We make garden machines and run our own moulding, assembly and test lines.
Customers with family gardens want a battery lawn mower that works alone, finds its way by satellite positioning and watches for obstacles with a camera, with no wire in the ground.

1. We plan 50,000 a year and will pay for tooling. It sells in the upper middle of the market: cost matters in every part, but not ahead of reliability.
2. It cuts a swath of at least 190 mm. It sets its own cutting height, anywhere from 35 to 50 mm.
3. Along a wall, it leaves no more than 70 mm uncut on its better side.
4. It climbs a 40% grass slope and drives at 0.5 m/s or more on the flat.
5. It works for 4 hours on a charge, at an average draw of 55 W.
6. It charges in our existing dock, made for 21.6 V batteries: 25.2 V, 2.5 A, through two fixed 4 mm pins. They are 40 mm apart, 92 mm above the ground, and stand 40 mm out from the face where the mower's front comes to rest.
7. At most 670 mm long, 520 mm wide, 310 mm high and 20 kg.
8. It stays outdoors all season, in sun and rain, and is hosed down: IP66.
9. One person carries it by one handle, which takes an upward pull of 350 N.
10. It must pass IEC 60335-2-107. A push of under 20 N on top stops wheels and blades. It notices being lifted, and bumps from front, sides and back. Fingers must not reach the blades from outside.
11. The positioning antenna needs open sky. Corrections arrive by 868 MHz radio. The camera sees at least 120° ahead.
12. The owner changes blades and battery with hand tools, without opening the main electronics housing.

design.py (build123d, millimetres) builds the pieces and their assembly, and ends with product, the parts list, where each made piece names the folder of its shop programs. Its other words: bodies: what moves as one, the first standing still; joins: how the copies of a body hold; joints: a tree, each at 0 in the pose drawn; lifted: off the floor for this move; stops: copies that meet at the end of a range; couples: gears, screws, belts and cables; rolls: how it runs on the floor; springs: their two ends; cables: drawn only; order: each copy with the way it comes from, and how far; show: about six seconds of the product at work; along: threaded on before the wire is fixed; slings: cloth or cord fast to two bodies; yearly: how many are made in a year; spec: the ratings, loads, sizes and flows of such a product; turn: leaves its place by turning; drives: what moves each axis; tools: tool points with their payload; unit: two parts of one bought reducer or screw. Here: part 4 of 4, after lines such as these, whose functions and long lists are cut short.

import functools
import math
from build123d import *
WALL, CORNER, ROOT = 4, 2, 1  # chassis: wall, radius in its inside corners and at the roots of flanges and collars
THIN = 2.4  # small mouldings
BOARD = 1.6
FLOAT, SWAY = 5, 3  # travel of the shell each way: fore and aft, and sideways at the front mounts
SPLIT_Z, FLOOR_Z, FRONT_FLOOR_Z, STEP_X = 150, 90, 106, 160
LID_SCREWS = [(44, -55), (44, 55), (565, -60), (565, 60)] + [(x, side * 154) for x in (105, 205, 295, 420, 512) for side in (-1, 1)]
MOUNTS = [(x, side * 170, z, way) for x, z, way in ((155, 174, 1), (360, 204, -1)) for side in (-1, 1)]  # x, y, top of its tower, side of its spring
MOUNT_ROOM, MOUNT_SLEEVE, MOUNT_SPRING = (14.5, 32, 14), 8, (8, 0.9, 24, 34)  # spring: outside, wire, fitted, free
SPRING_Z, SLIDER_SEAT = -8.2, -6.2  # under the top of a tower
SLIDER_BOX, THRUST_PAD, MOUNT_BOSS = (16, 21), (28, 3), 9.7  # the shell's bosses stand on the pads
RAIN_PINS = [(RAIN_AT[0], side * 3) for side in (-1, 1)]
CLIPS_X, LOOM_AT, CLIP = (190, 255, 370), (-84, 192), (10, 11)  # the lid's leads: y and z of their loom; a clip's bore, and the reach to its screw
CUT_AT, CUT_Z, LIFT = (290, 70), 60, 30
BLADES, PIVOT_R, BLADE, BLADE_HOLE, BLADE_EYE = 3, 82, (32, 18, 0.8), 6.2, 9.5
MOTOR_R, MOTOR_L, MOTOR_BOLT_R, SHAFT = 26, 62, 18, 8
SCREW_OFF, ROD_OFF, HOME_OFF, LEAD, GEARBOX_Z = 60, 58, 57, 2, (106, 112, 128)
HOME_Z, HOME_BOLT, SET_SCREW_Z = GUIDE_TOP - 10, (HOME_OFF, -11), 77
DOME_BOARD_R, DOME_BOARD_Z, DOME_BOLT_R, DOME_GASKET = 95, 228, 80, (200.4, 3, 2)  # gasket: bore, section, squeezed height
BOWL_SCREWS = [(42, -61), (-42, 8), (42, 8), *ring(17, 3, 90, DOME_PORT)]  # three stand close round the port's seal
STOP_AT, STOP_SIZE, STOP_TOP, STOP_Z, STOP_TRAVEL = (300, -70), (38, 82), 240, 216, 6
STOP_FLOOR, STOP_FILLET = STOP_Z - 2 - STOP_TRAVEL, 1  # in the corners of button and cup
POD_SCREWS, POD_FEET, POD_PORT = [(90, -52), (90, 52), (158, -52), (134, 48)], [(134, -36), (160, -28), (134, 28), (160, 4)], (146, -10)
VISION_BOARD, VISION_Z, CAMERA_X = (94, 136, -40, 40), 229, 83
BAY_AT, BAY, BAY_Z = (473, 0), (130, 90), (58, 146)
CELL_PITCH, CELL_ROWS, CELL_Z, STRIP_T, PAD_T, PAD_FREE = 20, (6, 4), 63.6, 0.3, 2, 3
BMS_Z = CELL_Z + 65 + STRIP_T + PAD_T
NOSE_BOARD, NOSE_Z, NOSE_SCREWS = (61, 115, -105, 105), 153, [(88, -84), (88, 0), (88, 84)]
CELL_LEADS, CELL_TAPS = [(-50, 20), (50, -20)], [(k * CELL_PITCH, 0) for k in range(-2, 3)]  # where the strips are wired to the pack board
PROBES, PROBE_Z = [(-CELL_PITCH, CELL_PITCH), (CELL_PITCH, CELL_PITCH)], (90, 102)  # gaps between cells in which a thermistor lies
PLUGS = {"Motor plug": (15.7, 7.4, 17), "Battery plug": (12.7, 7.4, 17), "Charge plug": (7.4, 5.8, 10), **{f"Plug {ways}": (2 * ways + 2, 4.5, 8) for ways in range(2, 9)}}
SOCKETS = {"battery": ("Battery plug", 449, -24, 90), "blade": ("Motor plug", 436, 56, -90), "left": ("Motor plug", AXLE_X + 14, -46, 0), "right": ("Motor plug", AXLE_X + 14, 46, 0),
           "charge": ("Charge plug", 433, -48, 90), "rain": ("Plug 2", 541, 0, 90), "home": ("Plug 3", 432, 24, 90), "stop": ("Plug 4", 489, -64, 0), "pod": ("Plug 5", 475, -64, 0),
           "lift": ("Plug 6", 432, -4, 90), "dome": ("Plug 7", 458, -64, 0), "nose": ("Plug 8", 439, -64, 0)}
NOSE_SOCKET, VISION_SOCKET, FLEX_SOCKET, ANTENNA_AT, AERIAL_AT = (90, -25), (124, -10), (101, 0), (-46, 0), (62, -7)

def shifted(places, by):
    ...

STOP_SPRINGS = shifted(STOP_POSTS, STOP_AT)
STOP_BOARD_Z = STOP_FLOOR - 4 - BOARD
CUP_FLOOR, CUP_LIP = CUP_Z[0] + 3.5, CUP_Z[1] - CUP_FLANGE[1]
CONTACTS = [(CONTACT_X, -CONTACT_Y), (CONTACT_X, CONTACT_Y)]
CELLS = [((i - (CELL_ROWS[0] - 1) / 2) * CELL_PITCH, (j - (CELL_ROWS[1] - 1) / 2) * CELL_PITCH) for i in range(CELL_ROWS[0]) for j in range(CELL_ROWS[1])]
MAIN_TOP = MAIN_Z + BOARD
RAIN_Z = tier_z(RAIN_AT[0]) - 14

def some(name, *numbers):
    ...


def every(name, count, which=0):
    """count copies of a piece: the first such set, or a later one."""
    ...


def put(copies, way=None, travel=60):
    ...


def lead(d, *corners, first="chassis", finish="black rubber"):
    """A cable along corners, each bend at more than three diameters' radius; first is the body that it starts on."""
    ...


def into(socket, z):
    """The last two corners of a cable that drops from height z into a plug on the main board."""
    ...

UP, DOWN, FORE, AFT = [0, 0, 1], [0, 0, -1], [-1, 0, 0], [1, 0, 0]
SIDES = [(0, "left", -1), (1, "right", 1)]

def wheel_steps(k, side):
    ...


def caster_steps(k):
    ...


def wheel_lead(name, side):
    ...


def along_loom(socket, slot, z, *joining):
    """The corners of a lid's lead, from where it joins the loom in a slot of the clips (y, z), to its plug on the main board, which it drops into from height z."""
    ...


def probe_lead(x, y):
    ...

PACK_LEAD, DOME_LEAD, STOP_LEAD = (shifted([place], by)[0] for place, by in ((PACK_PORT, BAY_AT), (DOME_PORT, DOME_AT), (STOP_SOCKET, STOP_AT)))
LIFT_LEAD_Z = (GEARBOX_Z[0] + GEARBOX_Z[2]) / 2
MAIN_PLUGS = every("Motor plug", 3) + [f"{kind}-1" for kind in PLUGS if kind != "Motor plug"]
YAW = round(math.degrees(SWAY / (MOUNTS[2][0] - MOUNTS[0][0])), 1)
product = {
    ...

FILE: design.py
    "slings": [["Boot-1", "chassis", "cutter"]],
    "springs": [
        *[{"copy": f"Mount spring-{k + 1}", "from": ["shell", [x + way * SLIDER_BOX[0] / 2, y, z + SPRING_Z]], "to": ["chassis", [x + way * MOUNT_ROOM[1], y, z + SPRING_Z]]} for k, (x, y, z, way) in enumerate(MOUNTS)],
        *[{"copy": f"Stop spring-{k + 1}", "from": ["chassis", [x, y, STOP_FLOOR]], "to": ["stop button", [x, y, STOP_TOP - THIN]]} for k, (x, y) in enumerate(STOP_SPRINGS)],
    ],
    "drives": [
        *[{"joint": f"{name} wheel", "by": [f"Stator-{k + 1}", f"Magnet ring-{k + 1}"], "rated": 5, "peak": 7.5, "speed": 336} for k, name, _ in SIDES],
        {"joint": "disc", "by": ["Blade motor-1", "Blade rotor-1"], "rated": 0.15, "peak": 0.28, "speed": 16800},
        {"joint": "height", "by": ["Lift motor-1", "Lead screw-1"], "rated": 150, "peak": 300, "speed": 3},
    ],
    "tools": [{"on": "Disc-1", "at": [*CUT_AT, CUT_Z], "payload_kg": 0}],
    "rolls": {"along": FORE, "wheels": [[f"{name} {what}", f"{piece}-{k + 1}"] for what, piece in (("wheel", "Tyre"), ("roller", "Caster tread")) for k, name, _ in SIDES]},
    # Supply rails
    #   21.6 V, 10 A: the pack, through its protection board with a 20 A fuse, the bay's socket, the battery plug, a 15 A fuse and the main switch, a MOSFET that the power key closes and the controller holds.
    #     The dock feeds it 25.2 V, 2.5 A through the contacts, a fuse and a diode, and so wakes the controller.
    #   12 V, 0.1 A: a regulator on the main board; gate drivers.
    #   5 V, 3 A: step-down converter on the main board; Hall sensors, dome and pod.
    #   3.3 V, 0.8 A: a regulator on the main, dome and vision board each; controllers, receiver, radio, nose and stop boards.
    #   3.3 V standby, under 0.1 mA: ahead of the main switch; the dome's touch keys, which are all that runs when the mower is off.
    # Drives and sensors
    #   Wheel motors and blade motor, 2.5 A rated and 4 A peak each: one three-phase MOSFET bridge each, which loses 1.2 W with its shunt and needs no heat sink; phases and Hall lines share an eight-core lead.
    #   Brakes: without current, a relay for each wheel takes its windings off the bridge and shorts them, so a stopped or dead mower can only creep on a slope.
    #   Lift motor, 0.3 A: H-bridge; its encoder shares the six-core lead. Home switch and rain electrodes (analogue): controller inputs, one lead each. The inertial sensor on the main board tells tilt.
    #   Nose board, one lead: a three-axis Hall sensor under the shell's magnet tells a bump from the front, back or side; a Hall switch over each caster's stem sees 15 mT on the ground and 2 mT dropped.
    #   Stop button: a Hall switch under each of its magnets, which sees 11 mT at rest and 78 mT down, and trips by 4 of the 6 mm.
    #   Either stop switch, an unplugged lead or both casters dropped clear a latch that only the start key sets. Without the controller, it turns off the wheel and lift bridges, drops the relays and shorts the blade motor.
    #   Pack: its own controller runs the cell monitor, with two thermistors on the cells, and talks to the main board over a serial line through optocouplers.
    #   Dome (receiver, radio, compass, display, keys, lights) and pod (camera): 5 V and a serial line, one lead each.
    # The lid's leads lie taut in three clips past the cutting unit. Behind the last clip they are 150 longer than drawn, in a tied loop beside the battery bay, so the lid tips aside and their plugs are reached
    "cables": [
        *[wheel_lead(name, side) for _, name, side in SIDES],
        lead(4, (*PACK_LEAD, BAY_Z[1] + 4), (*PACK_LEAD, 190), *into("battery", 190), finish="red rubber"),
        *[lead(3, (x, y, BMS_Z - PAD_T), (x, y, BMS_Z), finish=colour) for (x, y), colour in zip(shifted(CELL_LEADS, BAY_AT), ("red rubber", "black rubber"))],
        *[lead(1.5, (x, y, BMS_Z - PAD_T if k % 2 else CELL_Z), (x, y, BMS_Z), finish="white rubber") for k, (x, y) in enumerate(shifted(CELL_TAPS, BAY_AT))],
        *[probe_lead(x, y) for x, y in shifted(PROBES, BAY_AT)],
        lead(4.5, (*CUT_AT, CUP_FLOOR + MOTOR_L), (*CUT_AT, 197), *into("blade", 197), first="cutter"),
        lead(3, (CUT_AT[0], CUT_AT[1] - SCREW_OFF - 72, LIFT_LEAD_Z), (CUT_AT[0], -112, LIFT_LEAD_Z), (398, -112, LIFT_LEAD_Z), (398, SOCKETS["lift"][2], 177), *into("lift", 177)),
        lead(2.5, (CUT_AT[0] + HOME_OFF, CUT_AT[1] + 8, HOME_Z + 3), (CUT_AT[0] + HOME_OFF, 125, HOME_Z + 3), (405, 125, HOME_Z + 3), (405, SOCKETS["home"][2], 176), *into("home", 176)),
        *[lead(2.2, (x + 16, y, FRONT_FLOOR_Z + WALL + 2.2), (150, y, FRONT_FLOOR_Z + WALL + 2.2), (200, -126, z), (393 + k * 3, -126, z), (393 + k * 3, -75 + k * 3, 176), *into("charge", 176), finish=colour)
          for k, ((x, y), z, colour) in enumerate(zip(CONTACTS, (120, 123), ("red rubber", "black rubber")))],
        lead(3, (*NOSE_SOCKET, NOSE_Z - PLUGS["Plug 8"][2]), (*NOSE_SOCKET, 133), (130, -50, 133), *along_loom("nose", (-1, -1), 177, 165), finish="white rubber"),
        lead(3, (*STOP_LEAD, STOP_BOARD_Z - PLUGS["Plug 4"][2]), (*STOP_LEAD, 181), *along_loom("stop", (1, -1), 186, 345), finish="yellow rubber"),
        lead(3.3, (*VISION_SOCKET, VISION_Z + BOARD + PLUGS["Plug 5"][2]), (*VISION_SOCKET, 251), (*POD_PORT, 251), (*POD_PORT, LOOM_AT[1]), *along_loom("pod", (-1, 1), 183, 168)),
        lead(3.5, (*DOME_LEAD, DOME_BOARD_Z - PLUGS["Plug 7"][2]), (*DOME_LEAD, LOOM_AT[1]), *along_loom("dome", (1, 1), 180, DOME_LEAD[0])),
        *[lead(1.5, (x, y, RAIN_Z - 3), (x, y, 175), (SOCKETS["rain"][1], y / 3, 175), (SOCKETS["rain"][1], y / 3, MAIN_TOP + PLUGS["Plug 2"][2]), finish="blue rubber") for x, y in RAIN_PINS],
        lead(0.8, (CAMERA_X + 10, 0, 245), (*FLEX_SOCKET, 245), (*FLEX_SOCKET, VISION_Z + BOARD + 2), finish="orange rubber"),
    ],
    "order": [
        *[step for k, _, side in SIDES for step in wheel_steps(k, side) + caster_steps(k)],
        {"group": "cells", "steps": [put("Cell spacer-1"), put(every("Cell", len(CELLS)), UP, 80), put(every("Thermistor", 2), UP), put("Cell spacer-2", UP, 30), put(some("Link strip", 1, 3, 5), DOWN, 10), put(some("Link strip", 2, 4) + every("End strip", 2), UP, 10)]},
        {"group": "pack board", "steps": [put("Pack board-1"), put("Pack header-1", UP, 10), put("Pack pad-2", DOWN, 10)]},
        {"group": "pack", "steps": [put("Pack case-1"), put("Pack pad-1", UP, 90), put("@cells", UP, 90), put("@pack board", UP, 20), put("Pack lid-1", UP, 20)]},
        {"group": "main board", "steps": [put("Main board-1"), put(MAIN_PLUGS, UP, 10)]},
        {"group": "dome board", "steps": [put("Dome board-1"), put(["Antenna-1", "Aerial-1", "Display-1"], UP, 10), put("Plug 7-2", DOWN, 10)]},
        *[{"group": name, "steps": [put(f"{name.capitalize()}-1"), put(f"Plug {ways}-2", way, 10)]} for name, ways, way in (("nose board", 8, DOWN), ("stop board", 4, DOWN), ("vision board", 5, UP))],
        {"group": "dome top", "steps": [put("Dome-1"), put("Light ring-1", DOWN, 20), put("Panel-1", UP, 10)]},
        {"group": "dome", "steps": [put("Dome base-1"), put("Dome gasket-1", UP, 10), put("@dome board", UP, 30), put("@dome top", UP, 40), put(every("Screw seal", 4), DOWN, 40), put(every("Dome screw", 4), DOWN, 40), put("Port seal-1", DOWN, 10)]},
        {"group": "pod", "steps": [put("Heat spreader-1"), put(["Gap pad-1", "Pod grommet-1"], UP, 20), put("@vision board", UP, 10), put("Pod lower shell-1", UP, 40), put("Camera-1", UP, 40), put(every("Vision screw", 6), UP, 40), put("Pod window-1", UP, 40),
                                   put("Pod upper shell-1", UP, 40), put(every("Screw seal", 4, 1), DOWN, 40), put(every("Pod screw", 4), DOWN, 40), put("Pod cap-1", UP, 10), put("Port seal-2", DOWN, 10)]},
        *[{"group": f"mount {k + 1}", "steps": [put(f"Slider-{k + 1}"), put(f"Mount spring-{k + 1}", [way, 0, 0], 30)]} for k, (*_, way) in enumerate(MOUNTS)],
        {"group": "disc", "steps": [put("Disc-1"), put(every("Blade insert", BLADES), DOWN, 10)]},
        {"group": "button", "steps": [put("Stop button-1"), put(every("Stop magnet", 2), DOWN, 10)]},
        {"group": "shell", "steps": [put("Shell-1"), put("Shell magnet-1", DOWN, 120), put(every("Thrust pad", 4), DOWN, 10), put("Bumper-1", FORE, 180), put(every("Bumper washer", 2), AFT, 20), put(every("Bumper screw", 2), AFT, 20),
                                     put("Grip-1", DOWN, 30), put(every("Grip screw", 3), DOWN, 30), put("Rear cover-1", DOWN, 160), put(every("Cover screw", 4), DOWN, 30)]},
        {"group": "top", "steps": [
            put("Lid-1"), put(every("Rain electrode", 2), UP, 30), put(every("Pin socket", 2), DOWN, 10), put("@button", DOWN, 100), put(every("Stop spring", 2), DOWN, 100), put("Stop cup-1", DOWN, 80), put("Drain tube-1", [0, -1, 0], 20),
            put("@stop board", DOWN), put(every("Stop board screw", 2), DOWN),
            put("@nose board", DOWN, 20), put(every("Nose board screw", len(NOSE_SCREWS)), DOWN, 20), put("@shell", UP, 200), *[put([f"@mount {n}"], DOWN, 70) for n in range(1, 5)], put(every("Slider screw", 4), DOWN, 70),
            put("@dome", UP), put(some("Bolt seal", *range(3, 3 + len(BOWL_SCREWS))), DOWN, 80), put(every("Dome base screw", len(BOWL_SCREWS)), DOWN, 80),
            put("@pod", UP), put(every("Screw seal", 4, 2), DOWN, 80), put(every("Pod foot screw", 4), DOWN, 80), put(every("Cable clip", len(CLIPS_X)), DOWN), put(every("Clip screw", len(CLIPS_X)), DOWN)]},
        {"group": "cup", "steps": [put("Motor cup-1"), put("Home magnet-1", DOWN, 10), put("Motor seal-1", UP, 110), put(["Blade motor-1", "Blade rotor-1"], UP, 130), put(every("Motor screw", 4), DOWN, 20)]},
        {"group": "guide", "steps": [put("Guide drum-1"), put("Guide rod-1", UP, 30), put("Home sensor-1", UP, 20), put("Sensor screw-1", UP, 20)]},
        put("Tub-1"), put("Vent seal-1", DOWN, 20), put("Vent-1", DOWN, 20), put("Bay socket-1", DOWN, 100), put(every("Saddle", 2), DOWN, 30), put(every("Saddle screw", 8), DOWN, 30),
        put(every("Contact sleeve", 2), DOWN, 20), put(every("Contact seal", 2), DOWN, 20), put(every("Charging contact", 2), DOWN, 20), put(every("Bolt seal", 2), DOWN, 20), put(every("Contact bolt", 2), DOWN, 20),
        put(every("Ring terminal", 2), UP), put(every("Contact nut", 2), UP),
        put("Boot-1", UP, 70), put("@guide", UP, 70), put(every("Guide screw", 4), UP, 70), put(["Lift motor-1", "Lead screw-1", "Lead nut-1"], UP), put(every("Lift motor screw", 4), UP), put("@cup", UP, 130),
        put(every("Nut screw", 2), UP, 20),
        # a wheel's lead gets its plug's housing once it is through the axle; the plug passes the tub's open hole, and the grommet is then closed round the lead from inside
        put(["@wheel 0", "@wheel 1"], DOWN, 160), put(every("Axle clamp", 2), DOWN), put(every("Clamp screw", 8), DOWN), put("Grommet-1", [0, 1, 0], 20), put("Grommet-2", [0, -1, 0], 20),
        put("@main board", UP, 20), put(every("Main board screw", 6), UP, 20),
        put(["@caster 0", "@caster 1"], DOWN), put(every("Caster screw", 6), DOWN, 14),
        put("Main gasket-1", UP, 40), put("@top", UP, 160), put(every("Lid screw", len(LID_SCREWS)), DOWN, 20),
        put("@pack", DOWN, 100), put("Hatch gasket-1", DOWN, 10), put("Hatch-1", DOWN, 10), put(every("Hatch screw", 4), DOWN, 20),
        put("Disc hub-1", DOWN, 30), {"put": ["Set screw-1"], "path": [[20, 0, 0], [0, 0, -40]]}, put("Guard-1", DOWN), put(every("Guard screw", 4), DOWN, 40),
        put("@disc", DOWN, 30), put(every("Disc screw", 3), DOWN, 20), put(every("Blade", BLADES), DOWN, 20), put(every("Blade screw", BLADES), DOWN, 20),
    ],
    "show": [
        {"move": {"height": -LIFT}, "seconds": 1.5},
        {"move": {"roll": 450, "disc": 2160}, "seconds": 2.5, "steady": True},
        {"move": {"float.slide": FLOAT}, "seconds": 0.3}, {"move": {"float.slide": 0, "roll": 300}, "seconds": 0.8},
        {"move": {"float.turn": YAW}, "seconds": 0.2}, {"move": {"float.turn": 0}, "seconds": 0.2},
        {"move": {"left stem.turn": 180, "right stem.turn": 180, "height": 0, "disc": 3240}, "seconds": 1.3},
        {"move": {"stop": -STOP_TRAVEL}, "seconds": 0.3}, {"move": {"stop": 0}, "seconds": 0.3},
    ],
    "spec": {"size": [603, 468, 274], "grams": 17600, "volts": 21.6, "watts": 55, "ip": 66, "run_hours": 4, "loads": [{"on": "Grip-1", "newtons": 350, "way": UP}]},
}
